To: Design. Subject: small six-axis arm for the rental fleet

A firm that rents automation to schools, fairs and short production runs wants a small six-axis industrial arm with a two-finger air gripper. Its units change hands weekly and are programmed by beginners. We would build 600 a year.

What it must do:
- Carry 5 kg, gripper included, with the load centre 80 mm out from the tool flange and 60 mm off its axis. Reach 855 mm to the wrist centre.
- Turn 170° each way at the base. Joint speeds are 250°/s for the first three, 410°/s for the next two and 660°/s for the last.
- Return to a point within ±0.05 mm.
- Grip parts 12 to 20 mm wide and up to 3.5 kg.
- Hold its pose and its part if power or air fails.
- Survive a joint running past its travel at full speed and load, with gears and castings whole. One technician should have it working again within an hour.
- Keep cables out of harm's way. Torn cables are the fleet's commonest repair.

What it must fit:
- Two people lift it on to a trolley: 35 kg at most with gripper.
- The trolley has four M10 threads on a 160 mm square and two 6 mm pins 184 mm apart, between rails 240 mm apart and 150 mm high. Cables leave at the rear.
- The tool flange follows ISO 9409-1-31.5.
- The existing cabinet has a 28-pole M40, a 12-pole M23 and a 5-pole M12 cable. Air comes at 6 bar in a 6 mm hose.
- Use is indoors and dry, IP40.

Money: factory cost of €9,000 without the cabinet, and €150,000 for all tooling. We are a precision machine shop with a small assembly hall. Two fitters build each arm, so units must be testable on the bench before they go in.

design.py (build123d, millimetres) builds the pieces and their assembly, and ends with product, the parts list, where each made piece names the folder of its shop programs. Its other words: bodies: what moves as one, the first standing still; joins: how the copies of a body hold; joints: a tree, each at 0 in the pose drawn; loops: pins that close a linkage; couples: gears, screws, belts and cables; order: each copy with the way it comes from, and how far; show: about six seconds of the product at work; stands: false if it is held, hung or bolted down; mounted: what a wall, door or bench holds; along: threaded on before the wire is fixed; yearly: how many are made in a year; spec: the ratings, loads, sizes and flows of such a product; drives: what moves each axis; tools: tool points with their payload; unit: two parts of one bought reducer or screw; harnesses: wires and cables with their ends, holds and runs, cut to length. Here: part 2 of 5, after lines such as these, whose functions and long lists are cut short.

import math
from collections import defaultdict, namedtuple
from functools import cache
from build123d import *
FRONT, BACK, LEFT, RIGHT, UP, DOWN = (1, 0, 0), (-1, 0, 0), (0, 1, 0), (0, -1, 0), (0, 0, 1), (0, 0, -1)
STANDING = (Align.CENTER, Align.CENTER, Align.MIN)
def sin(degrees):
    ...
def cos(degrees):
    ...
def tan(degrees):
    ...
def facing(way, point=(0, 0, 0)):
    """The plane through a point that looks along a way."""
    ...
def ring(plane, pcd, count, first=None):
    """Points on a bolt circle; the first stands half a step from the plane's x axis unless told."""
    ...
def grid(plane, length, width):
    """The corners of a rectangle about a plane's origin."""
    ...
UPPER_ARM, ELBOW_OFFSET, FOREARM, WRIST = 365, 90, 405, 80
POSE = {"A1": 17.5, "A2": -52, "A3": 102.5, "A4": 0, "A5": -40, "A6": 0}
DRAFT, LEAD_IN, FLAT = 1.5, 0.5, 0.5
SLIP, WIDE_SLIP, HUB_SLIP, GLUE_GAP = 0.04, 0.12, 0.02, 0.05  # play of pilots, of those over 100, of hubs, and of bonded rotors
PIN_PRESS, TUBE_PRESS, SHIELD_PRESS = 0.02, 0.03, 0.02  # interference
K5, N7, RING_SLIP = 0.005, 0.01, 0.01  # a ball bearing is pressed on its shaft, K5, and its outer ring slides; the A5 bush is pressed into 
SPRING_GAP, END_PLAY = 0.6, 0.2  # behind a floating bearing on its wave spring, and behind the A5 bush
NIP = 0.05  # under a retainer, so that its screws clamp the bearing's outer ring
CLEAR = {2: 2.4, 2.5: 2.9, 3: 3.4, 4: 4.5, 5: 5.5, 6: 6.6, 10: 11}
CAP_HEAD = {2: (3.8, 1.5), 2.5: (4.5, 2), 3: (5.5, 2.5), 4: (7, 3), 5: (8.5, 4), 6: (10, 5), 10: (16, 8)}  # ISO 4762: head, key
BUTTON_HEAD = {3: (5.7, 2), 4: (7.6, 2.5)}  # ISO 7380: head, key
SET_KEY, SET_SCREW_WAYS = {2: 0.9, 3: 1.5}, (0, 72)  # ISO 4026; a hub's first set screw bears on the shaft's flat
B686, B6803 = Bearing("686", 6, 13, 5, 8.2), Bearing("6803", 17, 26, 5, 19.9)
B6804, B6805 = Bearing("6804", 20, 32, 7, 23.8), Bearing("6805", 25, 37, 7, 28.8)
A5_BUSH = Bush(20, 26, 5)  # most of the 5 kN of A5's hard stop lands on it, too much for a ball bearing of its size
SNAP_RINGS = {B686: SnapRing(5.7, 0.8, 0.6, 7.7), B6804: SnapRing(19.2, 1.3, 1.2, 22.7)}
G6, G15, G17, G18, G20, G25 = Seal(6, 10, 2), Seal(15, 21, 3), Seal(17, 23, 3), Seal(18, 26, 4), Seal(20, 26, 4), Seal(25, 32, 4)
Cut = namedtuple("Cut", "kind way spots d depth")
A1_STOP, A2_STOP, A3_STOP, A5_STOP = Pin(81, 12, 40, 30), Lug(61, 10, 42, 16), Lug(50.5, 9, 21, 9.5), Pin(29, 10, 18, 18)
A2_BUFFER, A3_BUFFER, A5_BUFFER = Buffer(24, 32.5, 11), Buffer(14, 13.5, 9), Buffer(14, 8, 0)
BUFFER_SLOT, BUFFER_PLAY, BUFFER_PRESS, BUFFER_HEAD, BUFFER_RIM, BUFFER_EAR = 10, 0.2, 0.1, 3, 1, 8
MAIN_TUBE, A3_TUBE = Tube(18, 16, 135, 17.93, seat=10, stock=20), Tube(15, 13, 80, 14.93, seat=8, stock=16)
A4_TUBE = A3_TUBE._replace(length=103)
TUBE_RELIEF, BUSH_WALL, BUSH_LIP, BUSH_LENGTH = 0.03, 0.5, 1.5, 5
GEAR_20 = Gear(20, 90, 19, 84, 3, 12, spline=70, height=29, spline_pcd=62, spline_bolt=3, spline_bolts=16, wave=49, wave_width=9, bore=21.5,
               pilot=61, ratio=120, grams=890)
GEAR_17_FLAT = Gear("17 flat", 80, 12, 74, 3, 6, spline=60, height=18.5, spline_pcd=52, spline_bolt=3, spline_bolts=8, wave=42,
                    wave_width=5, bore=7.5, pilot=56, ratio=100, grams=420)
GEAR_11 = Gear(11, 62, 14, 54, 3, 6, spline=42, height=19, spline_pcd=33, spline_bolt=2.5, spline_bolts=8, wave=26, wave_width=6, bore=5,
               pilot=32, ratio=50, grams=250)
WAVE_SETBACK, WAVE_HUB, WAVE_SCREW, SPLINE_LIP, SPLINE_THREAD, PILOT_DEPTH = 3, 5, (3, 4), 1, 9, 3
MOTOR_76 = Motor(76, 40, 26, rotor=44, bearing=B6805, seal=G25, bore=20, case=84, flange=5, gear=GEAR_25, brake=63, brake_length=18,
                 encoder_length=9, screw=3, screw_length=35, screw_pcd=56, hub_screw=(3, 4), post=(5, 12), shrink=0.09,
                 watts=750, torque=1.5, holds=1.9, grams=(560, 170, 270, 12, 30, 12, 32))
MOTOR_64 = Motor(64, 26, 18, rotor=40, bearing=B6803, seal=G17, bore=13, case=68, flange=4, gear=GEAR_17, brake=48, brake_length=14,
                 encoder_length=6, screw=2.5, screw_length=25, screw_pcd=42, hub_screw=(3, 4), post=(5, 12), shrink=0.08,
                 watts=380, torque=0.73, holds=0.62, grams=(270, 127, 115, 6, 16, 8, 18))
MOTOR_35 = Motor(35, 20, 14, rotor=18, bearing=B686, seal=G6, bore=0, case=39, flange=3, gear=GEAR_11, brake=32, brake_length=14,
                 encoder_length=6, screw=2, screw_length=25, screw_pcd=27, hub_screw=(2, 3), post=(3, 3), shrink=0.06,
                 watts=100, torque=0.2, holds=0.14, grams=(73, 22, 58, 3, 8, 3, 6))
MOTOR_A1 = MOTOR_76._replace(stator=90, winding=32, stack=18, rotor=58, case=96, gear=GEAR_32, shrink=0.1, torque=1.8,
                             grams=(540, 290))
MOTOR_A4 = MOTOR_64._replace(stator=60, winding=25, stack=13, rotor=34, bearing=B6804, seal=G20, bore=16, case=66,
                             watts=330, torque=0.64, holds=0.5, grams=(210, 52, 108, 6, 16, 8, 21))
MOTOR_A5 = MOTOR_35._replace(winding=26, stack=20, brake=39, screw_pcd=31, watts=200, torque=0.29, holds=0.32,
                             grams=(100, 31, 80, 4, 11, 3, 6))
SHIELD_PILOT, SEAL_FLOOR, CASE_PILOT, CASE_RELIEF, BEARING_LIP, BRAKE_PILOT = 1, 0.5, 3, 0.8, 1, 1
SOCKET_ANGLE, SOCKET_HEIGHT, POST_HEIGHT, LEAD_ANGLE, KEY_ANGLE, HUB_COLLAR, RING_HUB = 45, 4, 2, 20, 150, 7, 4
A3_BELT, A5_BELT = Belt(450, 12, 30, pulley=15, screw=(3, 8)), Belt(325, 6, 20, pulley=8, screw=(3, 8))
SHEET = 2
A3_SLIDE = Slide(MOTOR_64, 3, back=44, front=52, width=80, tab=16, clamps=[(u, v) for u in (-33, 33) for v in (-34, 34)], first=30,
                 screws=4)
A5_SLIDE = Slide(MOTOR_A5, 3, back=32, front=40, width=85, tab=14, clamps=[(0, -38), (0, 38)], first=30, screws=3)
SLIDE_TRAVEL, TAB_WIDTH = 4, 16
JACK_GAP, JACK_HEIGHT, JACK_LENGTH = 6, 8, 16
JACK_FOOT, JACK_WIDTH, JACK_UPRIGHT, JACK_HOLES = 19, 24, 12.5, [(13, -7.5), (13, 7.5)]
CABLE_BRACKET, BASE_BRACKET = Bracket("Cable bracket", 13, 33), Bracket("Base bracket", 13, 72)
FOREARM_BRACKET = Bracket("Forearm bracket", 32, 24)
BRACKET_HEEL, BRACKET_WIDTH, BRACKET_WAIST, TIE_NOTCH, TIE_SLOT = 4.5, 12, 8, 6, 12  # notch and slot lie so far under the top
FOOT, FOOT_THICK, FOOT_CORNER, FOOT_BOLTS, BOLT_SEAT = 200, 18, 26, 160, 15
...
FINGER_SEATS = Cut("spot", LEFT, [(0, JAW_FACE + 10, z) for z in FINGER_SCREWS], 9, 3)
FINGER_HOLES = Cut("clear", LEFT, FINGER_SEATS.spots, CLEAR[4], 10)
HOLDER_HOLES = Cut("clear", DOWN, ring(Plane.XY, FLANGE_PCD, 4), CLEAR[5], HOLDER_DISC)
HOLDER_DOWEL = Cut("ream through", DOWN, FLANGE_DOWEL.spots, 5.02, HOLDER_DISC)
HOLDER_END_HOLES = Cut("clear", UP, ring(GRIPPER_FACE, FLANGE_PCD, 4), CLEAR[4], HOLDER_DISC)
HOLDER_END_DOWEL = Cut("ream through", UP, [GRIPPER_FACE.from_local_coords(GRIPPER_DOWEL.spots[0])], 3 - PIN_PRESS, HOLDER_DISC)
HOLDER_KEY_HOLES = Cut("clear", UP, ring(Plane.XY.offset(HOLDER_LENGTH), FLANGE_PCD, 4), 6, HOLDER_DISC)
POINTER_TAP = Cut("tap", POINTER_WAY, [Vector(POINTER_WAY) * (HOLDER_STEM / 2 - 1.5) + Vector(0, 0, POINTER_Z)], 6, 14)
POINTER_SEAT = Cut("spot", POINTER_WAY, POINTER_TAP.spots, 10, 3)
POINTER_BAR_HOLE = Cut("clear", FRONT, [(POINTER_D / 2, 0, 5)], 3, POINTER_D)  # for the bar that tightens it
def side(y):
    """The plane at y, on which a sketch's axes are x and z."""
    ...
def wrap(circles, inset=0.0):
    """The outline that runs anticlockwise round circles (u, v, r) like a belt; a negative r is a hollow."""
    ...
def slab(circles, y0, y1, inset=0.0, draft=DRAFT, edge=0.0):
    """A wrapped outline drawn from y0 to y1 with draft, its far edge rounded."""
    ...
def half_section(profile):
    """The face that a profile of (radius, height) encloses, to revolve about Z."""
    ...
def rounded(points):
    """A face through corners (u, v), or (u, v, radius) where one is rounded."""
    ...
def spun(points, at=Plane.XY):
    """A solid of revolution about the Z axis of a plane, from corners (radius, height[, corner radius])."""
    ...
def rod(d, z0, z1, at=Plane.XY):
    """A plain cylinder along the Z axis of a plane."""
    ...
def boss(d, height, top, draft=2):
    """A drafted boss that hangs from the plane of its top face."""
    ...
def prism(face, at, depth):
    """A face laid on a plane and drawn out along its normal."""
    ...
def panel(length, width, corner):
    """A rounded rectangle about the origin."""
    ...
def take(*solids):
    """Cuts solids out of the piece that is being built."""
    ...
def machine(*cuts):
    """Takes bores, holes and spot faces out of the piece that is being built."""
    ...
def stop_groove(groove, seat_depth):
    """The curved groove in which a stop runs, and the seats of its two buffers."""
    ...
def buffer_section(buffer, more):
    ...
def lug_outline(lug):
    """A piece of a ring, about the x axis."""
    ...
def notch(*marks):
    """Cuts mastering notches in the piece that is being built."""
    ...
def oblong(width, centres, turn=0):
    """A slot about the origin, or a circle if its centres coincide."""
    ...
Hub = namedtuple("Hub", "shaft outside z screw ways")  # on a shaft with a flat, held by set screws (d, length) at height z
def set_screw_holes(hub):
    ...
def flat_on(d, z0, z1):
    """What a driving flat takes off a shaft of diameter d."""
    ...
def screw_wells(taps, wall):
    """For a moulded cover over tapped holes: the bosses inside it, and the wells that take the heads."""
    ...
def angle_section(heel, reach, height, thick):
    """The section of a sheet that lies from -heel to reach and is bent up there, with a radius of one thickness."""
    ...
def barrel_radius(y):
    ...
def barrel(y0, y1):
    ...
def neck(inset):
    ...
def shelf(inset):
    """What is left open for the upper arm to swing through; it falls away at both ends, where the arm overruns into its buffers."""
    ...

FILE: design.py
@cache
def column_skin():
    with BuildPart() as skin:
        add(neck(0))
        add(barrel(-110, 110))
        fillet(skin.edges(Select.NEW), 9)
        take(shelf(0).cut(barrel(BARREL_END, BARREL_FACE)), rod(2 * BARREL_R, -110, BARREL_END, BARREL))
        add([boss(20, 22, facing(LEFT, eye)) for eye in EYES])
        # The rib that carries A1's mastering notch.
        add(Solid.make_loft([Wire.make_polygon([(95, -w - 3, z), (x - 0.3, -w, z), (x, 0, z), (x - 0.3, w, z), (95, w + 3, z)])
                             for z, x, w in ((COLUMN_BOTTOM, MARK_X, 8), (MARK_TOP + 8, 104, 2))], ruled=True))
    return skin.solid()


@cache
def column_room():
    bulkhead, floor = BARREL_FACE - GEAR_RECESS - BULKHEAD, COLUMN_BOTTOM + RIM
    with BuildPart() as room:
        add(neck(COLUMN_WALL))
        take(shelf(COLUMN_WALL))
        take(rod(2 * BARREL_R - 4, bulkhead, BARREL_FACE, BARREL))
        add(spun([(0, BARREL_END + RIM), (barrel_radius(BARREL_END) - COLUMN_WALL, BARREL_END + RIM, 3), (BARREL_R - COLUMN_WALL, 0),
                  (barrel_radius(bulkhead) - COLUMN_WALL, bulkhead - 0.5, 3), (0, bulkhead - 0.5)], BARREL))
        seat, rim = COLUMN_BOTTOM + GEAR_RECESS + BULKHEAD, A1_SEAT.d / 2
        take(spun([(0, BASE_TOP), (BASE_TOP_R, BASE_TOP), (BASE_TOP_R, floor), (rim + 9, floor, 3), (rim + 3, seat, 6), (0, seat)]))
        take(boss(A1_STOP.d + 10, A1_PIN.depth, facing(UP, A1_PIN.spots[0]).offset(A1_PIN.depth + 3)))
        take(*(boss(17, 24, facing(RIGHT, (x, y - 22, z))) for x, y, z in EYES))
        add(rod(BARREL_MOUTH, BARREL_END - 1, BARREL_END + RIM + 1, BARREL))
    return room.solid()


def make_column():
    with BuildPart() as column:
        add(column_skin())
        take(column_room())
        add(prism(Face(lug_outline(A2_STOP)), A2_LUG, A2_STOP.height))
        machine(A1_SEAT, A1_BORE, A1_TAPS, A1_PIN)
        machine(A2_SEAT, A2_BORE, A2_TAPS)
        machine(CAP_TAPS, COLUMN_BRACKET_TAP, COLUMN_EARTH_TAP, EYE_SEATS, EYE_TAPS)
        notch(*COLUMN_MARKS)
    return column.part


@cache
def barrel_cap_forms():
    r = barrel_radius(BARREL_END)
    bosses, wells = screw_wells(CAP_TAPS, COVER_WALL)
    outer = spun([(0, BARREL_CAP), (r - 0.4, BARREL_CAP + 1, 12), (r, BARREL_END), (0, BARREL_END)], BARREL)
    inner = spun([(0, BARREL_CAP + COVER_WALL), (r - 0.4 - COVER_WALL, BARREL_CAP + 1 + COVER_WALL, 12 - COVER_WALL),
                  (r - COVER_WALL, BARREL_END + 1), (0, BARREL_END + 1)], BARREL)
    return outer.cut(*wells), inner.cut(*bosses)


def shell_of(outer, inner):
    with BuildPart() as cover:
        add(outer)
        take(inner)
    return cover.part


def make_barrel_cap():
    return shell_of(*barrel_cap_forms())


# ---------------------------------------------------------------- upper arm

def arm_outline(y, shoulder, waist, elbow, back):
    """Round both hubs, with flanks that draw in to the waist."""
    a = Vector(shoulder * sin(SHOULDER_FLANK), -shoulder * cos(SHOULDER_FLANK))
    b = Vector(UPPER_ARM - back - elbow * sin(ELBOW_FLANK), -elbow * cos(ELBOW_FLANK))
    leaving, arriving = Vector(cos(SHOULDER_FLANK), sin(SHOULDER_FLANK)), Vector(cos(ELBOW_FLANK), -sin(ELBOW_FLANK))
    return side(y) * Wire([
        Edge.make_three_point_arc((a.X, -a.Y), (-shoulder, 0), a),
        Edge.make_spline([a, (WAIST_X, -waist), b], [leaving, arriving]),
        Edge.make_three_point_arc(b, (UPPER_ARM - back + elbow, 0), (b.X, -b.Y)),
        Edge.make_spline([(b.X, -b.Y), (WAIST_X, waist), (a.X, -a.Y)], [(-arriving.X, arriving.Y), (-leaving.X, leaving.Y)])])


def arm_loft(rows):
    return Solid.make_loft([arm_outline(*row) for row in rows])


@cache
def upper_arm_skin():
    return arm_loft(ARM_INNER).fuse(arm_loft(ARM_OUTER))


def arm_hatches(y1):
    """The openings in the roof, which go round the lugs of the cover's screws."""
    y0 = ARM_SEAM - ROOF - 1
    with BuildPart() as hatches:
        with BuildSketch(side(y0)):
            for x0, x1, width, corner in (SHOULDER_HATCH, MOTOR_HATCH, JACK_HATCH, ELBOW_HATCH):
                with Locations(((x0 + x1) / 2, 0)):
                    RectangleRounded(x1 - x0, width, corner)
        extrude(amount=y0 - y1)
        take(*(rod(11, -2 * RIM, y1, facing(LEFT, spot)) for spot in COVER_TAPS.spots))
    return hatches.solids()


@cache
def upper_arm_room():
    with BuildPart() as room:
        add(arm_loft(ARM_ROOM))
        take(spun([(0, ARM_FACE), (108, ARM_FACE), (61, SHOULDER_FLOOR, 8), (45, SHOULDER_FLOOR), (44, SHOULDER_WALL), (0, SHOULDER_WALL)],
                  facing(LEFT)))
        take(spun([(0, ARM_FACE), (76, ARM_FACE), (62, ELBOW_FLOOR), (38, ELBOW_FLOOR), (ELBOW_PAD.d / 2, ELBOW_WALL),
                   (SEAL_BOSS / 2, ELBOW_WALL), (SEAL_BOSS / 2, SEAL_BOSS_Y), (0, SEAL_BOSS_Y)], ELBOW))
        take(*(boss(12, 26, facing(LEFT, spot)) for spot in POSTS))
        take(*(rod(11, -RIM, 0, facing(LEFT, spot)) for spot in COVER_TAPS.spots))
    return room.solid()


def make_upper_arm():
    with BuildPart() as arm:
        add(upper_arm_skin())
        take(upper_arm_room())
        take(*arm_hatches(ARM_SEAM + 1))
        machine(SHOULDER_WELL, A2_PILOT, A2_SCREWS, A2_TUBE_SEAT, A3_PILOT, A3_SCREWS, A3_OUTER_BEARING, A3_OUTER_SEAL)
        machine(COVER_TAPS, A3_CLAMP_TAPS, A3_JACK_TAPS, ARM_CLIP_TAPS, ARM_EARTH_TAP, A2_EAR_TAPS, A3_EAR_TAPS)
        notch(*ARM_MARKS)
        for groove in (A2_GROOVE, A3_GROOVE):
            take(*stop_groove(groove, groove.buffer.height + 1))
    return arm.part


@cache
def arm_cover_forms():
    bosses, wells = screw_wells(COVER_TAPS, COVER_WALL)
    sink = [(1, 2.4), (1.2, 2.3), (1.9, 1.8), (COVER_WALL, 0.9)]  # each section of the inside lies so much lower, and further in
    inner = arm_loft([(y - dy, a - dr, b - dr, c - dr, back) for (y, a, b, c, back), (dy, dr) in zip(ARM_COVER, sink)])
    ears = [spun([(0, 0), (EAR_R, 0), (EAR_R - 1, 4, 2), (0, 4)], facing(LEFT, (EAR_X, ARM_SEAM, s * EAR_Z))) for s in (-1, 1)]
    slots = [prism(oblong(CLEAR[COVER_TAPS.d], COVER_SLOT), facing(LEFT, spot), COVER_WALL) for spot in COVER_TAPS.spots if spot[0] != EAR_X]
    return arm_loft(ARM_COVER).fuse(*ears).cut(*slots).cut(*wells), inner.cut(*bosses)


def make_arm_cover():
    return shell_of(*arm_cover_forms())

# ---------------------------------------------------------------- forearm

@cache
def forearm_body(inset):
    half = slab(FOREARM_SIDE, 0, FOREARM_HALF - inset, inset, edge=FOREARM_EDGE - inset)
    return half.fuse(half.mirror(Plane.XZ))


def hub(inset, face):
    return spun([(0, HUB_END + inset), (HUB_R - 1.5 - inset, HUB_END + inset, 14 - inset), (HUB_R - inset, 0),
                 (HUB_R - inset - face * tan(HUB_DRAFT), face), (0, face)], facing(LEFT))


def hub_blend():
    """The cove between the hub and the forearm's side; at both ends it runs out into the rounded edges."""
    r, y, b = HUB_R - FOREARM_HALF * tan(HUB_DRAFT), FOREARM_HALF, HUB_BLEND
    foot, top = (r + b, y), (r - b * tan(HUB_DRAFT), y + b)
    cove = Wire([Edge.make_three_point_arc(foot, (r + 0.28 * b, y + 0.3 * b), top), *Wire.make_polygon([top, (r - 3, y - 3), foot], False).edges()])
    return Solid.make_loft([Rot(0, -turn, 0) * Pos(-sunk, -sunk) * cove for turn, sunk in BLEND_RUN])


@cache
def forearm_skin():
    with BuildPart() as skin:
        add(forearm_body(0))
        split(bisect_by=Plane.YZ.offset(FOREARM_NOSE), keep=Keep.BOTTOM)
        split(bisect_by=ELBOW_CAP, keep=Keep.BOTTOM)
        add(hub(0, HUB_FACE))
        add(hub_blend())
    return skin.solid()


@cache
def forearm_room():
    with BuildPart() as room:
        add(forearm_body(FOREARM_WALL))
        split(bisect_by=A4_DRIVE.offset(-MOTOR_A4.flange - BULKHEAD), keep=Keep.BOTTOM)
        split(bisect_by=ELBOW_CAP.offset(-RIM), keep=Keep.BOTTOM)
        add(hub(FOREARM_WALL + 1, 44))
        tube_boss = A3_GEAR.origin.Y - A3_TUBE_SEAT.depth
        take(spun([(0, tube_boss), (17, tube_boss), (23, HUB_WALL), (50, HUB_WALL, 4), (51, 40, 2), (62, 41), (66, HUB_FACE),
                   (0, HUB_FACE)], facing(LEFT)))
        add(prism(panel(*ELBOW_WINDOW, 12), ELBOW_CAP.offset(1), -RIM - 2))
    return room.solid()


def make_forearm():
    with BuildPart() as forearm:
        add(forearm_skin())
        take(forearm_room())
        take(prism(panel(BUTTON_PLATE[0] + 1, BUTTON_PLATE[1] + 1, 5), BUTTON_FACE, 3))
        add(prism(Face(lug_outline(A3_STOP)), A3_LUG, A3_STOP.height))
        machine(A3_SEAT, A3_TAPS, A3_BOSS_FACE, A3_INNER_BEARING, A3_SHAFT_ROOM, A3_RETAINER_TAPS, A3_TUBE_SEAT)
        take(ring_part(A3_BOSS - SLIP, A3_RECESS, A3_RECESS_Z, 0).moved(A3_GEAR.location))
        machine(A4_SEAT, A4_BORE, A4_TAPS)
        machine(ELBOW_CAP_TAPS, FOREARM_BRACKET_TAP, A4_PLUG_TAP, FOREARM_EARTH_TAP, BUTTON_HOLE, BUTTON_TAPS)
        notch(*FOREARM_MARKS)
    return forearm.part


@cache
def elbow_cap_forms():
    """The cap is the forearm's own skin, drawn with its rim on z = 0."""
    bosses, wells = screw_wells(ELBOW_CAP_TAPS, COVER_WALL)
    forms = []
    for inset, holes in ((0, wells), (COVER_WALL, bosses)):
        ends = Solid.make_loft([Pos(0, 0, z) * panel(2 * (FOREARM_HALF - less) + 1, ELBOW_CAP_LENGTH - 2 * less, ELBOW_CAP_CORNER - less).outer_wire()
                                for z, less in ((-bool(inset), inset), (30, inset + 3))], ruled=True)
        forms.append(ELBOW_CAP.to_local_coords(forearm_body(inset).cut(*holes)) & ends)
    return forms


def make_elbow_cap():
    return shell_of(*elbow_cap_forms())


# ---------------------------------------------------------------- wrist

def throat_section(inset):
    x, half, r = THROAT_X + inset, THROAT_HALF - inset, THROAT_R - inset
    return rounded([(x, -half, r), (2 * FORK_R, -half), (2 * FORK_R, half), (x, half, r)])


def fork_gap(height):
    """Between the cheeks; it widens behind their round bosses to let the A6 gear swing past."""
    cheeks = [boss(2 * FORK_R - 3, THROAT_HALF - FORK_GAP, facing((0, -s, 0), (0, s * FORK_GAP, 0)), draft=10) for s in (-1, 1)]
    return prism(throat_section(0), Plane.XY.offset(-height / 2), height).cut(*cheeks)


def fork_window(width):
    length = FORK_WINDOW[0] - FORK_ROOM[0] - SEAT_STOCK
    return prism(panel(length, 2 * FORK_WINDOW[1], 10), facing(LEFT, (FORK_WINDOW[0] - length / 2, -width / 2, 0)), width)


@cache
def fork_room():
    x0, x1, half = FORK_ROOM
    with BuildPart() as room:
        add(prism(panel(2 * half, 2 * MANIFOLD_FACE, 3), Plane.YZ.offset(x0 + SEAT_STOCK), x1 - x0 - SEAT_STOCK))
        add(rod(THROAT_MOUTH, x1 - 1, THROAT_X + THROAT_R, Plane.YZ))
    return room.solid()


def make_wrist_fork():
    with BuildPart() as fork:
        add(slab(FORK_OUTLINE, -FORK_SIDE, FORK_SIDE, draft=0))
        take(fork_gap(3 * FORK_R))
        take(fork_room())
        take(fork_window(3 * FORK_SIDE))
        take(prism(oblong(*SCREW_SEAT, turn=90), facing(LEFT, (FORK_ROOM[0] + SCREW_SEAT[0] / 2, -FORK_SIDE, 0)), 2 * FORK_SIDE))
        take(prism(panel(*PORT_WINDOW), PORT_FACE, FORK_WALL))
        machine(A4_PILOT, A4_SCREWS, A4_TUBE_SEAT, A5_BORE, BEARING_PLATE_TAPS, BEARING_PLATE_DOWEL)
        machine(A5_CLAMP_TAPS, A5_JACK_TAPS, BELT_COVER_TAPS)
        machine(TRUNNION_RECESS, TRUNNION_SEAT, TRUNNION_TAPS, A5_PIN, BUFFER_HATCH)
        machine(CABLE_COVER_TAPS, IO_BOARD_TAPS, FORK_BRACKET_TAP, FORK_EARTH_TAP, CLIP_TAP)
        machine(TOOL_SOCKET_HOLE, MANIFOLD_HOLES, LINER_TAPS)
        notch(*FORK_MARKS)
    return fork.part


def wrist_cover_forms(y, taps):
    seam, inward = math.copysign(FORK_SIDE, y), -math.copysign(1, y)
    bosses, wells = screw_wells(taps, COVER_WALL)
    outer = slab(FORK_OUTLINE, seam, y, edge=WRIST_COVER_EDGE)
    inner = slab(FORK_OUTLINE, seam + inward, y + inward * WRIST_COVER_WALL, WRIST_COVER_WALL, edge=WRIST_COVER_EDGE - WRIST_COVER_WALL)
    return outer.cut(*wells), inner.cut(*bosses)


@cache
def belt_cover_forms():
    """The bulge makes room for the valves' solenoids."""
    forms, taps = [], BELT_COVER_TAPS._replace(spots=BELT_COVER_TAPS.spots + BELT_COVER_NOSE.spots)
    for plain, inset in zip(wrist_cover_forms(BELT_COVER_Y, taps), (0, WRIST_COVER_WALL)):
        with BuildPart() as form:
            add(plain)
            add(slab(BULGE, FORK_SIDE + 5, BULGE_Y - inset, inset, draft=3, edge=BULGE_EDGE - inset))
            fillet(form.edges(Select.NEW), BULGE_BLEND + inset)
        forms.append(form.solid())
    return forms


def make_belt_cover():
    return shell_of(*belt_cover_forms())


def make_cable_cover():
    return shell_of(*wrist_cover_forms(CABLE_COVER_Y, CABLE_COVER_TAPS))


def throat_cover_forms():
    """Lines the fork's throat, and hides the opening through which the A4 screws are driven."""
    edge = THROAT_X + THROAT_R - 3
    back = FORK_R - (edge - THROAT_X + 1) * tan(SHUT_OFF)
    ends = prism(rounded([(THROAT_X - 1, -back), (edge, -FORK_R), (edge, FORK_R), (THROAT_X - 1, back)]), side(FORK_SIDE), 2 * FORK_SIDE)
    outer, inner = (prism(throat_section(inset), Plane.XY.offset(-2 * FORK_R), 4 * FORK_R) & ends for inset in (0, LINER))
    return outer.cut(*(rod(CLEAR[3], 0, LINER, facing(FRONT, spot)) for spot in LINER_TAPS.spots)), inner


def make_throat_cover():
    return shell_of(*throat_cover_forms())


def swing_skin(stock=0):
    half, nose = SWING_HALF + stock, SWING_NOSE.origin.X
    with BuildPart() as skin:
        add(spun([(0, -half), (SWING_R - half * tan(DRAFT), -half), (SWING_R, 0), (SWING_R - half * tan(DRAFT), half), (0, half)],
                 facing(LEFT)))
        add(rod(GEAR_11.outside, 0, nose + 2 * stock, Plane.YZ))
        extrude(rounded([(-50, -half), (nose + stock, -half), (nose + 1.5 * stock, 0), (nose + stock, half), (-50, half)]), 50, both=True,
                mode=Mode.INTERSECT)
    return skin.solid()


def swing_room(length):
    r = MOTOR_35.case / 2 - 1.5
    room = spun([(0, SWING_BACK), (SWING_ROOM / 2, SWING_BACK, 6), (SWING_ROOM / 2, 12), (r, 15), (r, length), (0, length)], Plane.YZ)
    return room.split(facing(LEFT, (0, r + 0.2, 0)), Keep.BOTTOM)


def make_swing_body():
    """The A5 gear is centred by the rigid bore of its diaphragm; the bearing's boss stands clear inside the flexspline."""
    with BuildPart() as swing:
        add(swing_skin())
        take(swing_room(WRIST))
        take(ring_part(GEAR_17_FLAT.pilot - SLIP, 2 * SWING_R + 1, 0, 6).moved(A5_GEAR.location))
        take(ring_part(SWING_BOSS, 2 * SWING_R, SHIELD_PILOT, 6).moved(A5_GEAR.location))
        machine(A6_BORE, A6_TAPS, A5_TAPS, A5_INNER_BEARING, A5_SHAFT_ROOM, A5_RETAINER_TAPS, SUPPORT_SEAT)
        take(prism(oblong(*GUIDE_SLOT[:2]), GUIDE_FLOOR, -GUIDE_SLOT[2]), *stop_groove(A5_GROOVE, A5_BUFFER.height))
        notch(SWING_MARK)
    return swing.part


# ---------------------------------------------------------------- turned pieces
# A profile is the outside from the low end up, then the bore from the high end down, as (radius, height).

def stepped(start, steps, inside=False, lead=LEAD_IN):
    """The corners of steps (diameter, up to height), with a chamfer on every edge that stands out."""
    s, corners = -1 if inside else 1, []
    for k, (d, end) in enumerate(steps):
        r, low = d / 2, steps[k - 1][1] if k else start
        rises = [s * (d - steps[j][0]) / 2 if 0 <= j < len(steps) else math.inf for j in (k - 1, k + 1)]
        a, b = (min(lead, max(rise, 0) * 0.4, (end - low) / 3) for rise in rises)
        corners += [(r - s * a, low), (r, low + a)] if a else [(r, low)]
        corners += [(r, end - b), (r - s * b, end)] if b else [(r, end)]
    return corners


def profile(start, outside, inside=(), lead=LEAD_IN):
    bore = stepped(start, inside, True, lead) if inside else [(0, start), (0, outside[-1][1])]
    return stepped(start, outside, lead=lead), bore[::-1]


def turned(outline, *cuts, flats=()):
    with BuildPart() as piece:
        revolve(half_section(outline[0] + outline[1]), Axis.Z)
        machine(*cuts)
        for flat in flats:
            take(flat_on(*flat))
    return piece.part


def pilot_size(bore):
    return bore - (SLIP if bore <= 100 else WIDE_SLIP)


def shield_depth(motor):
    return motor.bearing.width + 1


def cup_depth(motor):
    return shield_depth(motor) + motor.winding + 2


def case_length(motor):
    return cup_depth(motor) + BEARING_LIP + motor.bearing.width + BRAKE_PILOT


def motor_length(motor):
    return case_length(motor) + motor.brake_length + motor.encoder_length


def stack_depth(motor):
    """From the flange to the shoulders on which stator and rotor sit."""
    return shield_depth(motor) + 1 + (motor.winding + motor.stack) / 2


def post_radius(motor):
    """Beside the brake, or on the small motors in a notch of it."""
    return min(motor.brake + motor.post[0] + 0.4, motor.stator - 1.4 - motor.post[0]) / 2


def post_section(motor, play=0.0):
    thick, wide = motor.post
    return Pos(post_radius(motor), 0) * oblong(thick - play, wide - thick, turn=90)


def housing_profile(motor):
    """Only a short pilot behind the flange fits the link: the case is relieved where the shrunk-in stator swells it."""
    bearing, cup = motor.bearing, -cup_depth(motor)
    return profile(-case_length(motor),
                   [(motor.case - CASE_RELIEF, -motor.flange - CASE_PILOT), (motor.case - SLIP, -motor.flange),
                    (pilot_size(motor.gear.outside), 0)],
                   [(bearing.outside + RING_SLIP, cup - BEARING_LIP), (bearing.outside - 2, cup), (motor.stator - 1, -stack_depth(motor)),
                    (motor.stator, -shield_depth(motor)), (motor.stator + 1, 0)], lead=0.3)


def housing_cuts(motor):
    gear, tail = motor.gear, Plane.XY.offset(-case_length(motor))
    return [Cut("clear", UP, ring(Plane.XY, gear.ring_pcd, gear.bolts), CLEAR[gear.bolt], motor.flange),
            Cut("tap through", DOWN, ring(tail, motor.screw_pcd, 3, 90), motor.screw, case_length(motor) - cup_depth(motor))]


def housing_of(motor):
    with BuildPart() as housing:
        add(turned(housing_profile(motor), *housing_cuts(motor)))
        take(prism(post_section(motor), Plane.XY.offset(-cup_depth(motor)), cup_depth(motor) - case_length(motor)))
    return housing.part


def make_a1_motor_housing():
    return housing_of(MOTOR_A1)


def make_large_motor_housing():
    return housing_of(MOTOR_76)


def make_middle_motor_housing():
    return housing_of(MOTOR_64)


def make_a4_motor_housing():
    return housing_of(MOTOR_A4)


def make_a5_motor_housing():
    return housing_of(MOTOR_A5)


def make_small_motor_housing():
    return housing_of(MOTOR_35)


def shield_profile(motor):
    """Pressed into the housing up to its shoulder, with the gear or the motor plate over its rim.
    The front bearing floats in it on a wave spring, behind the shaft seal."""
    seal, nose = motor.seal, SEAL_FLOOR + motor.seal.width
    return profile(-shield_depth(motor),
                   [(motor.stator + 1 + SHIELD_PRESS, 0), (motor.gear.pilot - SLIP, SHIELD_PILOT), (seal.outside + 6, nose)],
                   [(motor.bearing.outside + RING_SLIP, SPRING_GAP - 1), (seal.outside - 2, SEAL_FLOOR), (seal.outside, nose)], lead=0.3)


def make_a1_end_shield():
    return turned(shield_profile(MOTOR_A1))


def make_large_end_shield():
    return turned(shield_profile(MOTOR_76))


def make_middle_end_shield():
    return turned(shield_profile(MOTOR_64))


def make_a4_end_shield():
    return turned(shield_profile(MOTOR_A4))


def make_small_end_shield():
    return turned(shield_profile(MOTOR_35))


def wave_span(gear):
    return gear.height - WAVE_SETBACK - gear.wave_width, gear.height - WAVE_SETBACK


def wave_seat(gear):
    """The length of shaft in a wave generator; a hollow shaft ends short of the seal that runs on the cable tube."""
    low, high = wave_span(gear)
    return low - WAVE_HUB, high - (gear.tube_seal.width + 0.5 if gear.tube_seal else 0)


def motor_shaft(motor, hub):
    """Profile and flats of a shaft that drives a hub from hub[0] to hub[1] ahead of the flange."""
    d, tail, neck = motor.bearing.bore, 1.5 - motor_length(motor), BRAKE_PILOT - case_length(motor)
    steps = [(d - 1, neck), (d + K5, neck + motor.bearing.width), (d + 2, -stack_depth(motor) - 3), (d + 5, -stack_depth(motor)),
             (d + 2, -shield_depth(motor)), (d + K5, hub[0]), (d - 1, hub[1])]
    return profile(tail, steps, [(motor.bore, hub[1])] if motor.bore else (), lead=0.3), [(d - 1, *hub), (d - 1, tail, neck)]


def input_shaft(gear, bearing, start, pulley, bore=0):
    """Profile, flats and groove of the shaft between a pulley and its gear. The inner bearing lies between its shoulder and
    a snap ring, and takes the wave generator's thrust both ways; the one at the pulley floats on a wave spring."""
    d, hub, shoulder, snap = bearing.bore, wave_seat(gear)[0], start + bearing.width, SNAP_RINGS[bearing]
    steps = [(d + K5, shoulder), (d + 2, shoulder + 0.4), (d + (5 if bore else 4), hub), (gear.bore, pulley[0]), (d + K5, pulley[1]),
             (d - 1, pulley[2])]
    return (profile(start - snap.width - snap.margin, steps, [(bore, pulley[2])] if bore else (), lead=0.3),
            [(gear.bore, hub, pulley[0]), (d - 1, *pulley[1:])], (snap.groove, d + 1, start - snap.width, start))


def grooved(outline, flats, groove):
    with BuildPart() as shaft:
        add(turned(outline, flats=flats))
        take(ring_part(*groove))
    return shaft.part


A3_PULLEY_Y, A5_PULLEY_Y = POST_TOP - 1 - A3_BELT.pulley, FORK_SIDE + BEARING_PLATE_THICK + 0.5
A3_HUB = (A3_SLIDE.thick + 1, A3_SLIDE.thick + 1 + A3_BELT.pulley)
A5_HUB = (A5_PULLEY_Y - FORK_SIDE, A5_PULLEY_Y - FORK_SIDE + A5_BELT.pulley)
A3_PULLEY_Z, A5_PULLEY_Z = A3_PULLEY_Y - A3_GEAR.origin.Y, A5_PULLEY_Y - A5_GEAR.origin.Y
A5_INNER_Z, A5_BEARING_Z = SWING_HALF - A5_GEAR.origin.Y - A5_INNER_BEARING.depth, GEAR_17_FLAT.height - PLATE_SPIGOT
A1_SHAFT, MAIN_SHAFT, A4_SHAFT, A6_SHAFT = (motor_shaft(motor, wave_seat(motor.gear)) for motor in (MOTOR_A1, MOTOR_76, MOTOR_A4, MOTOR_35))
A3_SHAFT, A5_SHAFT = motor_shaft(MOTOR_64, A3_HUB), motor_shaft(MOTOR_A5, A5_HUB)
A3_INPUT = input_shaft(GEAR_20, B6804, A3_BEARING_Z, (GEAR_20.height, A3_PULLEY_Z, A3_PULLEY_Z + A3_BELT.pulley), A3_TUBE.d + 1)
A5_INPUT = input_shaft(GEAR_17_FLAT, B686, A5_INNER_Z, (A5_BEARING_Z, A5_PULLEY_Z, A5_PULLEY_Z + A5_BELT.pulley))


def make_a1_motor_shaft():
    return turned(A1_SHAFT[0], flats=A1_SHAFT[1])


def make_main_motor_shaft():
    return turned(MAIN_SHAFT[0], flats=MAIN_SHAFT[1])


def make_a3_motor_shaft():
    return turned(A3_SHAFT[0], flats=A3_SHAFT[1])


def make_a4_motor_shaft():
    return turned(A4_SHAFT[0], flats=A4_SHAFT[1])


def make_a5_motor_shaft():
    return turned(A5_SHAFT[0], flats=A5_SHAFT[1])


def make_a6_motor_shaft():
    return turned(A6_SHAFT[0], flats=A6_SHAFT[1])


def make_a3_input_shaft():
    return grooved(*A3_INPUT)


def make_a5_input_shaft():
    return grooved(*A5_INPUT)


A3_RETAINER_TOP, A3_RETAINER_FLANGE = G25.width + 1, 2.5
A3_RETAINER = profile(A3_RECESS_Z + NIP, [(A3_RECESS - 2, A3_RECESS_Z + A3_RETAINER_FLANGE), (GEAR_20.wave - 2, A3_RETAINER_TOP)],
                      [(A3_BOSS, A3_BEARING_Z + B6804.width), (A3_SHAFT_ROOM.d, A3_RETAINER_TOP - G25.width), (G25.outside, A3_RETAINER_TOP)],
                      lead=0.3)
A3_RETAINER_HOLES = Cut("clear", DOWN, ring(Plane.XY.offset(A3_RECESS_Z + NIP), A3_RETAINER_PCD, 4), CLEAR[3], A3_RETAINER_FLANGE)


def make_a3_bearing_retainer():
    """It is centred on the forearm's boss, clamps the inner bearing's outer ring, and carries the shaft seal.
    Its screws are driven past the wave generator's rim, so the pulley shaft goes in with both bearings pressed on."""
    return turned(A3_RETAINER, A3_RETAINER_HOLES)

def tube_profile(tube):
    """Its slimmer length, ground for a seal's lip, passes the hole in which its seat is pressed."""
    return profile(0, [(tube.hole + TUBE_PRESS, tube.seat), (tube.hole - TUBE_RELIEF, tube.length)], [(tube.bore, tube.length)], lead=0.25)


def make_main_cable_tube():
    return turned(tube_profile(MAIN_TUBE))


def make_a3_cable_tube():
    return turned(tube_profile(A3_TUBE))


def make_a4_cable_tube():
    return turned(tube_profile(A4_TUBE))


# The bearing plate ties the A5 gear's circular spline to the fork, and carries the pulley shaft. Its spigot centres the gear,
# its pilot ring sits in the bore that is cut in line with the trunnion's, and a dowel clocks it.
PLATE_SPIGOT_D = GEAR_17_FLAT.wave - 2 * SPLINE_LIP - SLIP
A5_OUTER_BEARING = Cut("seat", DOWN, [(0, 0, -PLATE_SPIGOT)], B686.outside + RING_SLIP, B686.width + SPRING_GAP)
A5_OUTER_SEAL = Cut("seat", UP, [(0, 0, BEARING_PLATE_THICK)], G6.outside, G6.width + 1)
PLATE_FORK_HOLES = Cut("clear", DOWN, [(*p, 0) for p in BEARING_PLATE_SCREWS], CLEAR[4], BEARING_PLATE_THICK)
PLATE_GEAR_HOLES = Cut("clear", DOWN, ring(Plane.XY, GEAR_17_FLAT.spline_pcd, GEAR_17_FLAT.spline_bolts), CLEAR[3], BEARING_PLATE_THICK)
PLATE_DOWEL = Cut("ream through", DOWN, [(*BEARING_PLATE_PIN, 0)], 4.02, BEARING_PLATE_THICK)
PLATE_COVER_TAP = Cut("tap through", DOWN, [(BELT_COVER_NOSE.spots[0][0], 0, -PLATE_PILOT)], 3, PLATE_PILOT + BEARING_PLATE_THICK)


def make_bearing_plate():
    with BuildPart() as plate:
        extrude(Face(wrap(BEARING_PLATE)), BEARING_PLATE_THICK, dir=UP)
        for bore, d, height in ((0, PLATE_SPIGOT_D, PLATE_SPIGOT), (PLATE_GROOVE, A5_BORE.d - SLIP, PLATE_PILOT)):
            add(spun([(bore / 2, 0), (bore / 2, -height), (d / 2 - 0.3, -height), (d / 2, 0.3 - height), (d / 2, 0)]))
        machine(A5_OUTER_BEARING, A5_OUTER_SEAL, PLATE_FORK_HOLES, PLATE_GEAR_HOLES, PLATE_DOWEL, PLATE_COVER_TAP)
    return plate.part


TRUNNION_END = FORK_SIDE - TRUNNION_SUNK - SWING_HALF + A5_BUSH.width
TRUNNION = profile(-TRUNNION_THICK,
                   [(TRUNNION_HEAD, 0), (TRUNNION_D - SLIP, TRUNNION_TAPS.depth), (A5_BUSH.bore - RING_SLIP, TRUNNION_END)],
                   [(TRUNNION_BORE, TRUNNION_END)], lead=0.3)
TRUNNION_HOLES = Cut("clear", DOWN, ring(Plane.XY.offset(-TRUNNION_THICK), TRUNNION_PCD, 4), CLEAR[3], TRUNNION_THICK)


def make_trunnion():
    return turned(TRUNNION, TRUNNION_HOLES)


def make_a5_bush():
    """Its bore is finished when it has been pressed into the swing body."""
    return turned(profile(0, [(A5_BUSH.outside, A5_BUSH.width)], [(A5_BUSH.bore + RING_SLIP, A5_BUSH.width)], lead=0.3))


# The cable guide is drawn from the cheek's outer face inward
GUIDE_D, GUIDE_BORE, GUIDE_HUB, GUIDE_TONGUE, GUIDE_OPEN = TRUNNION_BORE - 0.4, 9.6, 16, 3, -3  # open behind this x at both ends
GUIDE_SHOULDER, REEL_D, REEL, DRUM_D, DRUM_TOP = FORK_SIDE + GUIDE_FLOOR.origin.Y, 58, (-2, -0.5), 23, -8.5
REEL_TIE, REEL_TIE_ANGLE = DRUM_D / 2 + 3, 125
CABLE_GUIDE = (stepped(DRUM_TOP, [(DRUM_D, REEL[0]), (REEL_D, REEL[1]), (GUIDE_HUB, 2), (GUIDE_D, GUIDE_SHOULDER + GUIDE_TONGUE)], lead=0.3),
               [(GUIDE_BORE / 2, GUIDE_SHOULDER + GUIDE_TONGUE), (GUIDE_BORE / 2, 1), (GUIDE_HUB / 2, REEL[0]), (DRUM_D / 2 - 2, REEL[0]),
                (DRUM_D / 2 - 2, DRUM_TOP)])
REEL_TIE_HOLES = Cut("clear", DOWN, [Vector(REEL_TIE + s * 4, 0, REEL[0]).rotate(Axis.Z, -REEL_TIE_ANGLE) for s in (-1, 1)], 3,
                     REEL[1] - REEL[0])


def make_a5_cable_guide():
    """It lines the trunnion, and turns with the swing body, in whose slot the two flats of its tongue are pressed.
    The A6 leads lie still in it, are tied on its reel, and wind round its drum like a clock spring."""
    with BuildPart() as guide:
        add(turned(CABLE_GUIDE, REEL_TIE_HOLES))
        for z0, z1 in ((DRUM_TOP, REEL[0]), (GUIDE_SHOULDER, GUIDE_SHOULDER + GUIDE_TONGUE)):
            with Locations((GUIDE_OPEN - DRUM_D / 2, 0, z0)):
                Box(DRUM_D, DRUM_D, z1 - z0, align=STANDING, mode=Mode.SUBTRACT)
        with Locations(*((0, s * (GUIDE_SLOT[0] + BUFFER_PRESS + 4) / 2, GUIDE_SHOULDER) for s in (-1, 1))):
            Box(DRUM_D, 4, GUIDE_TONGUE, align=STANDING, mode=Mode.SUBTRACT)
    return guide.part


TOOL_FLANGE = profile(-FLANGE_THICK - 2, [(GEAR_11.wave - 2 - SLIP, -FLANGE_THICK), (FLANGE_D, 0)])


def make_tool_flange():
    with BuildPart() as flange:
        add(turned(TOOL_FLANGE, FLANGE_RECESS, FLANGE_DOWEL, FLANGE_TAPS, FLANGE_HOLES, FLANGE_SINKS))
        notch(FLANGE_MARK)
    return flange.part


HOLDER = profile(-3, [(FLANGE_BORE - SLIP, 0), (FLANGE_D + 2, 2 * HOLDER_DISC), (HOLDER_END_D, HOLDER_LENGTH),
                      (GRIPPER_PILOT[0] - SLIP, HOLDER_LENGTH + GRIPPER_PILOT[1])], lead=0.3)


def make_gripper_holder():
    with BuildPart() as holder:
        add(turned(HOLDER))
        take(ring_part(HOLDER_STEM, 2 * FLANGE_D, HOLDER_DISC, HOLDER_LENGTH - HOLDER_DISC))
        machine(HOLDER_HOLES, HOLDER_DOWEL, HOLDER_END_HOLES, HOLDER_END_DOWEL, HOLDER_KEY_HOLES, POINTER_SEAT, POINTER_TAP)
    return holder.part


POINTER = ([(2.4, -POINTER_STUD), (3, 0.6 - POINTER_STUD), (3, -2), (2.3, -2), (2.3, 0), (POINTER_D / 2, 0), (POINTER_D / 2, 10),
            (1, POINTER_LENGTH)], [(0, POINTER_LENGTH), (0, -POINTER_STUD)])


def make_pointer():
    """The spike by which points are taught."""
    return turned(POINTER, POINTER_BAR_HOLE)


# ---------------------------------------------------------------- sheet pieces, fingers and boards

def cut_sheet(outline, holes, thick=SHEET):
    with BuildPart() as plate:
        extrude(outline, thick)
        for u, v, d in holes:
            take(rod(d, 0, thick, Plane((u, v, 0))))
    return plate.part


def holes_for(taps, plane):
    return [(*tuple(plane.to_local_coords(Vector(spot)))[:2], CLEAR[taps.d]) for spot in taps.spots]


STANDOFFS = [(p.X, p.Y) for p in grid(Plane.XY, *DATA_BOARD_HOLES)]


def make_bottom_plate():
    return cut_sheet(Face(Wire.make_circle(PLATE_D / 2)), holes_for(PLATE_TAPS, Plane.XY) + [(u, v, 4.2) for u, v in STANDOFFS])


def make_connector_panel():
    sockets = [(s.u, s.v, s.thread + 0.4) for s in (MOTOR_SOCKET, DATA_SOCKET, IO_SOCKET, AIR_INLET, EARTH_STUD)]
    return cut_sheet(panel(*PANEL, 10), holes_for(PANEL_TAPS, PANEL_FACE) + sockets)


def make_button_plate():
    return cut_sheet(panel(*BUTTON_PLATE, 5), holes_for(BUTTON_TAPS, BUTTON_FACE) + [(0, BUTTON_Y, 16.4)])


def slide_holes(slide):
    """The motor's pilot and screws, and the slots for the clamp screws."""
    gear = slide.motor.gear
    with BuildSketch() as holes:
        Circle(gear.pilot / 2 + 0.2)
        with Locations(*ring(Plane.XY, gear.ring_pcd, slide.screws, slide.first)):
            Circle(gear.bolt / 2)
        with Locations(*slide.clamps):
            SlotCenterToCenter(SLIDE_TRAVEL, CLEAR[4])
    return holes.sketch


def slide_outline(slide, tab_end):
    """The plate in the flat, with its tab drawn out to tab_end."""
    x, y, t = slide.back, slide.width / 2, TAB_WIDTH / 2
    return rounded([(-x, -y, 5), (x, -y, 5), (x, -t), (tab_end, -t), (tab_end, t), (x, t), (x, y, 5), (-x, y, 5)])


def slide_plate(slide):
    with BuildPart() as plate:
        extrude(slide_outline(slide, slide.back + 1), slide.thick)
        extrude(Plane.XZ * angle_section(-slide.back, slide.front, slide.tab, slide.thick), TAB_WIDTH / 2, both=True)
        extrude(slide_holes(slide), slide.thick, mode=Mode.SUBTRACT)
    return plate.part


def make_a3_motor_plate():
    return slide_plate(A3_SLIDE)


def make_a5_motor_plate():
    return slide_plate(A5_SLIDE)


JACK_TAP = Cut("tap through", BACK, [(0, 0, JACK_HEIGHT)], 4, SHEET)


def make_jack_bracket():
    with BuildPart() as bracket:
        extrude(Plane.XZ.rotated((0, 0, 180)) * angle_section(JACK_FOOT, 0, JACK_UPRIGHT, SHEET), JACK_WIDTH / 2, both=True)
        machine(JACK_TAP, Cut("clear", DOWN, [(u, v, 0) for u, v in JACK_HOLES], CLEAR[3], SHEET))
    return bracket.part


def bracket_from(size):
    with BuildPart() as bracket:
        extrude(Plane.XZ * angle_section(BRACKET_HEEL, size.reach, size.height, SHEET), BRACKET_WIDTH / 2, both=True)
        Hole(CLEAR[4] / 2)
        with Locations(*((size.reach, s * (BRACKET_WAIST / 2 + 2), size.height - TIE_NOTCH) for s in (-1, 1))):
            Box(6, 4, 4, mode=Mode.SUBTRACT)
        with Locations((size.reach, 0, size.height - TIE_SLOT)):
            Box(6, 5, 3, mode=Mode.SUBTRACT)
    return bracket.part


def make_cable_bracket():
    return bracket_from(CABLE_BRACKET)


def make_base_bracket():
    """Holds the harness on the A1 axis, far under the deck."""
    return bracket_from(BASE_BRACKET)


def make_forearm_bracket():
    """Holds the harness on the A4 axis, far behind the motor."""
    return bracket_from(FOREARM_BRACKET)


BLADE_HEIGHT, BLADE_TOE = BASE_TOP - BLADE_SEAT.origin.Z, BLADE_WIDTH / 2 + BLADE_FOOT[0]
BLADE = [(-BLADE_WIDTH / 2, -BLADE_FOOT[1], 2), (BLADE_TOE, -BLADE_FOOT[1], 1), (BLADE_TOE, 0), (BLADE_WIDTH / 2, 0),
         (BLADE_WIDTH / 2, BLADE_HEIGHT, 2), (-BLADE_WIDTH / 2, BLADE_HEIGHT, 2)]
BLADE_HOLE = Cut("clear", RIGHT, [(BLADE_SCREW, -BLADE_FOOT[1], BLADE_THICK / 2)], CLEAR[4], BLADE_FOOT[1])


def make_stop_block():
    """A blade that goes up through the deck from the cable room. The A1 pin meets it from either side, and bends it over."""
    with BuildPart() as blade:
        extrude(rounded(BLADE), BLADE_THICK)
        machine(BLADE_HOLE)
    return blade.part


A5_RETAINER_THICK = 0.6


def make_a5_bearing_retainer():
    return cut_sheet(Face(Wire.make_circle(SWING_BOSS / 2)), [(0, 0, A5_SHAFT_ROOM.d), *holes_for(A5_RETAINER_TAPS, A5_GEAR)], A5_RETAINER_THICK)


def make_finger():
    """Its channel fits over the jaw, and ends on the jaw's tip."""
    (waist, start, end), floor = FINGER_WAIST, facing(RIGHT, (0, JAW_FACE, JAW_END))
    with BuildPart() as finger:
        extrude(Plane.YZ * rounded(FINGER), FINGER_WIDTH / 2, both=True)
        with Locations(*((s * (waist / 2 + 5), 0, (start + end) / 2) for s in (-1, 1))):
            Box(10, 200, end - start, mode=Mode.SUBTRACT)
        with BuildSketch(floor):
            Rectangle(CHANNEL, JAW_END, align=(Align.CENTER, Align.MAX))
            with GridLocations(CHANNEL - CHANNEL_RELIEF, 0, 2, 1):
                Circle(CHANNEL_RELIEF / 2)
        extrude(amount=FINGER_LIP, mode=Mode.SUBTRACT)
        machine(FINGER_HOLES, FINGER_SEATS)
    return finger.part


PAD_OUTLINE = [(u * PAD[0] / 2, v * PAD[1] / 2, 2) for u, v in ((-1, -1), (1, -1), (1, 1), (-1, 1))]


def make_finger_pad():
    return cut_sheet(rounded(PAD_OUTLINE), [], PAD[2])


def buffer_head(buffer):
    v, r = (buffer.length - BUFFER_SLOT) / 2, BUFFER_SLOT / 2 + BUFFER_RIM
    return wrap([(0, -v, r), (0, v, r), (-buffer.ear, 0, BUFFER_EAR / 2)])


def buffer_hole(buffer):
    return Cut("clear", UP, [(-buffer.ear, 0, 0)], CLEAR[3], BUFFER_HEAD)


def eared_buffer(buffer):
    """It goes into its groove from inside the upper arm, and hangs by its head."""
    with BuildPart() as plug:
        extrude(buffer_section(buffer, -BUFFER_PLAY), buffer.height, dir=UP)
        extrude(Face(buffer_head(buffer)), BUFFER_HEAD, dir=DOWN)
        machine(buffer_hole(buffer))
    return plug.part


def make_stop_buffer():
    return eared_buffer(A2_BUFFER)


def make_a3_stop_buffer():
    return eared_buffer(A3_BUFFER)


def make_a5_stop_buffer():
    return cut_sheet(buffer_section(A5_BUFFER, BUFFER_PRESS), [], A5_BUFFER.height)


def bare_board(size, holes, more=()):
    return cut_sheet(Face.make_rect(*size), [(p.X, p.Y, 3.2) for p in (*grid(Plane.XY, *holes), *more)], BOARD_THICK)


def make_data_board():
    return bare_board(DATA_BOARD, DATA_BOARD_HOLES, [Vector(CELL_HOLDER) + Vector(x, 0) for x in CELL_HOLES])


def make_io_board():
    return bare_board(IO_BOARD, IO_BOARD_HOLES)


# ---------------------------------------------------------------- bought parts

def ring_part(bore, outside, z0, z1, flat=False):
    with BuildPart() as part:
        with BuildSketch(Plane.XY.offset(z0)):
            Circle(outside / 2)
            Circle(bore / 2, mode=Mode.SUBTRACT)
        extrude(amount=z1 - z0)
        if flat:
            add(flat_on(bore, z0, z1) & rod(bore + 0.5, z0, z1))
    return part.part


def hexagon(flats, z0, z1):
    return prism(rounded([(flats / 2 / cos(30) * cos(a), flats / 2 / cos(30) * sin(a)) for a in range(0, 360, 60)]), Plane.XY.offset(z0),
                 z1 - z0)


def one_part(*solids, less=()):
    with BuildPart() as part:
        add(list(solids))
        if less:
            take(*less)
    return part.part


def make_cap_screw(d, length):
    head, key = CAP_HEAD[d]
    return one_part(spun([(0, -length), (0.38 * d, -length), (d / 2, 0.12 * d - length), (d / 2, 0), (head / 2, 0), (head / 2, 0.9 * d),
                          (0.45 * head, d), (0, d)]),
                    less=[hexagon(key, 0.45 * d, d)])


def make_bench_bolt():
    # The 15 mm that are screwed into the bench are left off
    return one_part(make_cap_screw(10, 30), less=[rod(12, -31, -BOLT_SEAT)])


def make_button_screw(d, length):
    head, key = BUTTON_HEAD[d]
    return one_part(spun([(0, -length), (0.38 * d, -length), (d / 2, 0.12 * d - length), (d / 2, 0), (head / 2, 0), (head / 2, 0.08 * d),
                          (0.455 * head, 0.22 * d), (0.21 * head, 0.55 * d), (0, 0.55 * d)]),
                    less=[hexagon(key, 0.2 * d, d)])


def make_set_screw(d, length):
    return one_part(spun([(0, -length), (0.38 * d, -length), (d / 2, 0.12 * d - length), (d / 2, 0), (0, 0)]),
                    less=[hexagon(SET_KEY[d], -0.39 * length, 0)])


def make_shaft_seal(seal):
    """Its back stands on z = 0, and its lip looks up at the grease."""
    r, rim, top = seal.bore / 2, seal.outside / 2 + 0.05, seal.width
    return one_part(spun([(r + 0.5, 0), (rim, 0), (rim, top), (rim - 0.7, top), (rim - 0.7, 0.8), (r + 0.9, 0.8), (r + 0.5, top - 0.3),
                          (r - 0.1, top - 0.3)]))


def make_wave_spring(bearing):
    # It bears on the outer ring only; its waves are left off
    return ring_part(bearing.land + 2.4, bearing.outside - 0.3, 0, SPRING_GAP + 0.2)


def make_snap_ring(bearing):
    snap = SNAP_RINGS[bearing]
    return one_part(ring_part(snap.groove, snap.outside, 0.1 - snap.width, 0), less=[Solid.make_box(snap.outside, 1, 2, Plane((0, -0.5, -2)))])


def make_tube_bush(tube):
    r, lip = tube.bore / 2 - BUSH_WALL, tube.d / 2 - 0.1
    return one_part(spun([(r, -BUSH_LENGTH), (tube.bore / 2 + 0.02, -BUSH_LENGTH), (tube.bore / 2 + 0.02, 0), (lip, 0),
                          (lip, BUSH_LIP, 0.3), (r, BUSH_LIP, 1)]))


BLANKING_PLUG = 6


def make_blanking_plug():
    return one_part(rod(BUFFER_HATCH.d + BUFFER_PRESS, 0, BLANKING_PLUG), less=[rod(BUFFER_HATCH.d - 2, 0, BLANKING_PLUG - 1)])


def make_nut(d, flats, height):
    return one_part(hexagon(flats, 0, height), less=[rod(d, 0, height)])


def make_dowel(d, length):
    return turned(profile(0, [(d, length)]))


def ball_track(bearing, play):
    # The balls are drawn as a rib in the outer ring
    r, z, half = bearing.land / 2 + 0.1, bearing.width / 2, (bearing.outside - bearing.land) / 6 + play
    return spun([(r - half, z), (r, z - half), (r + half, z), (r, z + half)])


def make_inner_ring(bearing):
    return one_part(ring_part(bearing.bore, bearing.land, 0, bearing.width), less=[ball_track(bearing, 0.04)])


def make_outer_ring(bearing):
    return one_part(turned(profile(0, [(bearing.outside, bearing.width)], [(bearing.land + 0.2, bearing.width)], lead=0.3)),
                    ball_track(bearing, 0))


def make_eye_bolt():
    """DIN 580, M8."""
    return one_part(spun([(0, -13), (4, -13), (4, 0), (10, 0), (9, 5.5), (0, 5.5)]),
                    Solid.make_torus(14, 4, Plane((0, 0, 19), x_dir=UP, z_dir=FRONT)))


def roller_track(gear, play):
    r, z, half = gear.spline / 2, gear.ring / 2 - 0.5, (gear.ring_pcd - gear.spline) / 2 - gear.bolt + play
    return spun([(r - half, z), (r, z - half), (r + half, z), (r, z + half)])


def make_flexspline(gear):
    """The hat-shaped flexspline with the outer ring of the crossed-roller bearing."""
    r, cup, top = gear.spline / 2 + 0.1, gear.wave / 2, wave_span(gear)[1]
    rim, eye = pilot_size(gear.outside) / 2, gear.pilot / 2
    section = [(eye, 0), (rim, 0), (rim, gear.ring, 0.8), (r + 1.5, gear.ring), (r + 1.5, gear.ring - 2.5), (r, gear.ring - 2.5),
               (r, 2), (cup + 0.5, 2), (cup + 0.5, top), (cup, top), (cup, 1.4), (eye, 1.4)]
    spots = ring(Plane.XY.offset(gear.ring), gear.ring_pcd, gear.bolts)
    with BuildPart() as part:
        add(spun(section))
        take(roller_track(gear, 0))
        machine(Cut("clear", UP, spots, CLEAR[gear.bolt], gear.ring))
        if gear is GEAR_11:
            machine(Cut("bore", UP, spots, 6, 4))
            notch(A6_MARK)
    return part.part


def make_circular_spline(gear):
    """The circular spline with the inner ring of the crossed-roller bearing."""
    r, cup, (low, high) = (gear.spline - SLIP) / 2, gear.wave / 2, wave_span(gear)
    section = [(cup + 1.2, 2.5), (r, 2.5), (r, gear.height - 0.3), (r - 0.3, gear.height), (cup - SPLINE_LIP, gear.height),
               (cup - SPLINE_LIP, high + 0.5),
               (cup + 0.55, high + 0.5), (cup + 0.55, low), (cup + 1.2, low)]
    with BuildPart() as part:
        add(spun(section))
        take(roller_track(gear, 0.05))
        machine(Cut("tap", UP, ring(Plane.XY.offset(gear.height), gear.spline_pcd, gear.spline_bolts), gear.spline_bolt, SPLINE_THREAD))
    return part.part


def wave_hub(gear):
    return Hub(gear.bore, gear.bore + 2 * WAVE_SCREW[1], wave_seat(gear)[0] + WAVE_HUB / 2, WAVE_SCREW, SET_SCREW_WAYS)


INPUT_TURN = 180 - SET_SCREW_WAYS[1] / 2  # the pulley shafts stand with their set screws toward the motors, between the spans of the belts


def make_wave_generator(gear):
    """That of A5 has three holes, through which the bearing retainer's screws are driven."""
    (low, high), hub = wave_span(gear), wave_hub(gear)
    with BuildPart() as cam:
        add(ring_part(gear.bore + HUB_SLIP, hub.outside, low - WAVE_HUB, high, flat=True))
        add(ring_part(hub.outside, gear.wave - 0.1, low, high))
        take(ring_part(hub.outside, gear.wave - 9, low + 3, high), *set_screw_holes(hub))
        if gear.tube_seal:
            take(rod(gear.tube_seal.outside, high - gear.tube_seal.width, high))
        if gear is GEAR_17_FLAT:
            machine(Cut("clear", UP, ring(Plane.XY.offset(high), A5_RETAINER_PCD, 3, 90 + POSE["A5"] - INPUT_TURN), 5.5, gear.wave_width))
    return cam.part


def make_rollers(gear):
    return one_part(roller_track(gear, 0))


def make_gear_seal(gear):
    r, top = gear.spline / 2, gear.ring
    return one_part(spun([(r + 1.6, top - 2.5), (r + 1.6, top), (r, top), (r, top - 1), (r + 0.8, top - 1), (r + 0.8, top - 2.5)]))


def lead_depth(motor):
    """Where the stator's leads come out. A6 has no room at its sides: all its leads run on to the tail."""
    return motor_length(motor) if motor is MOTOR_35 else case_length(motor) + POST_HEIGHT


def make_stator(motor):
    """Laminations and end turns; the moulded sleeve of the four leads reaches through the housing's back."""
    low, turns = -stack_depth(motor), (motor.winding - motor.stack) / 2
    return one_part(ring_part(motor.rotor + 1, motor.stator + motor.shrink, low, low + motor.stack),
                    ring_part(motor.rotor + 3, motor.stator - 3, low - turns, low + motor.stack + turns),
                    prism(post_section(motor, 0.2), Plane.XY.offset(-lead_depth(motor)), lead_depth(motor) + low - 1))


def make_rotor(motor):
    return ring_part(motor.bearing.bore + 2 + GLUE_GAP, motor.rotor, -stack_depth(motor), motor.stack - stack_depth(motor))


def lead_notch(motor, turn):
    reach = Pos(post_radius(motor) + 3, 0) * oblong(motor.post[0], 6)
    return prism(Rot(0, 0, turn) * reach, Plane.XY, -motor_length(motor))


def tail_unit(motor, top, length, bore, socket):
    """A brake's or encoder's case: three screw holes, and a socket of that width or a notch for the stator's leads."""
    with BuildPart() as unit:
        add(ring_part(bore, motor.brake, top - length, top))
        if motor.bore:
            with Locations(Rot(0, 0, SOCKET_ANGLE) * Pos(motor.brake / 2, 0, top - length / 2)):
                Box(2 * SOCKET_HEIGHT, socket, 6)
        else:
            take(lead_notch(motor, 0))
        machine(Cut("clear", UP, ring(Plane.XY.offset(top), motor.screw_pcd, 3, 90), CLEAR[motor.screw], length))
    return unit.part


def encoder_face(motor):
    return motor.encoder_length - motor_length(motor)


def brake_disc_span(motor):
    return encoder_face(motor) + 2, encoder_face(motor) + 4


def brake_hub(motor):
    shaft = motor.bearing.bore - 1
    return Hub(shaft, shaft + 2 * (motor.hub_screw[1] - FLAT), -case_length(motor) - HUB_COLLAR / 2, motor.hub_screw, SET_SCREW_WAYS[:1])


def encoder_hub(motor):
    return brake_hub(motor)._replace(z=encoder_face(motor) - 1.7, screw=(2, 3))

def make_brake_hub(motor):
    """Its nose holds the rear bearing's inner ring against the shaft's shoulder; the friction disc slides on its hexagon."""
    hub, back = brake_hub(motor), -case_length(motor)
    with BuildPart() as part:
        add([rod(motor.bearing.bore + 2, back, back + BRAKE_PILOT), rod(hub.outside, back - HUB_COLLAR, back),
             hexagon(hub.outside * cos(30) - 0.1, encoder_face(motor), back - HUB_COLLAR)])
        add(ring_part(hub.shaft + HUB_SLIP, motor.brake, encoder_face(motor), 0, flat=True), mode=Mode.INTERSECT)
        take(*set_screw_holes(hub))
    return part.part


def make_brake(motor):
    """Released, with 0.1 on each side of the disc. Its pilot centres it, and clamps the rear bearing's outer ring."""
    # Coil, springs and armature are drawn as one with the case
    (low, high), back, bore = brake_disc_span(motor), -case_length(motor), brake_hub(motor).outside + 1
    with BuildPart() as brake:
        add(tail_unit(motor, back, motor.brake_length, bore, 12))
        add(ring_part(bore, motor.bearing.outside - SLIP, back, back + BRAKE_PILOT))
        take(rod(motor.screw_pcd - 4, low - 0.1, high + 0.1))
        if motor is MOTOR_35:
            add(prism(Rot(0, 0, LEAD_ANGLE) * post_section(motor, 0.6), Plane.XY.offset(-motor_length(motor)), motor.encoder_length + 2))
    return brake.part
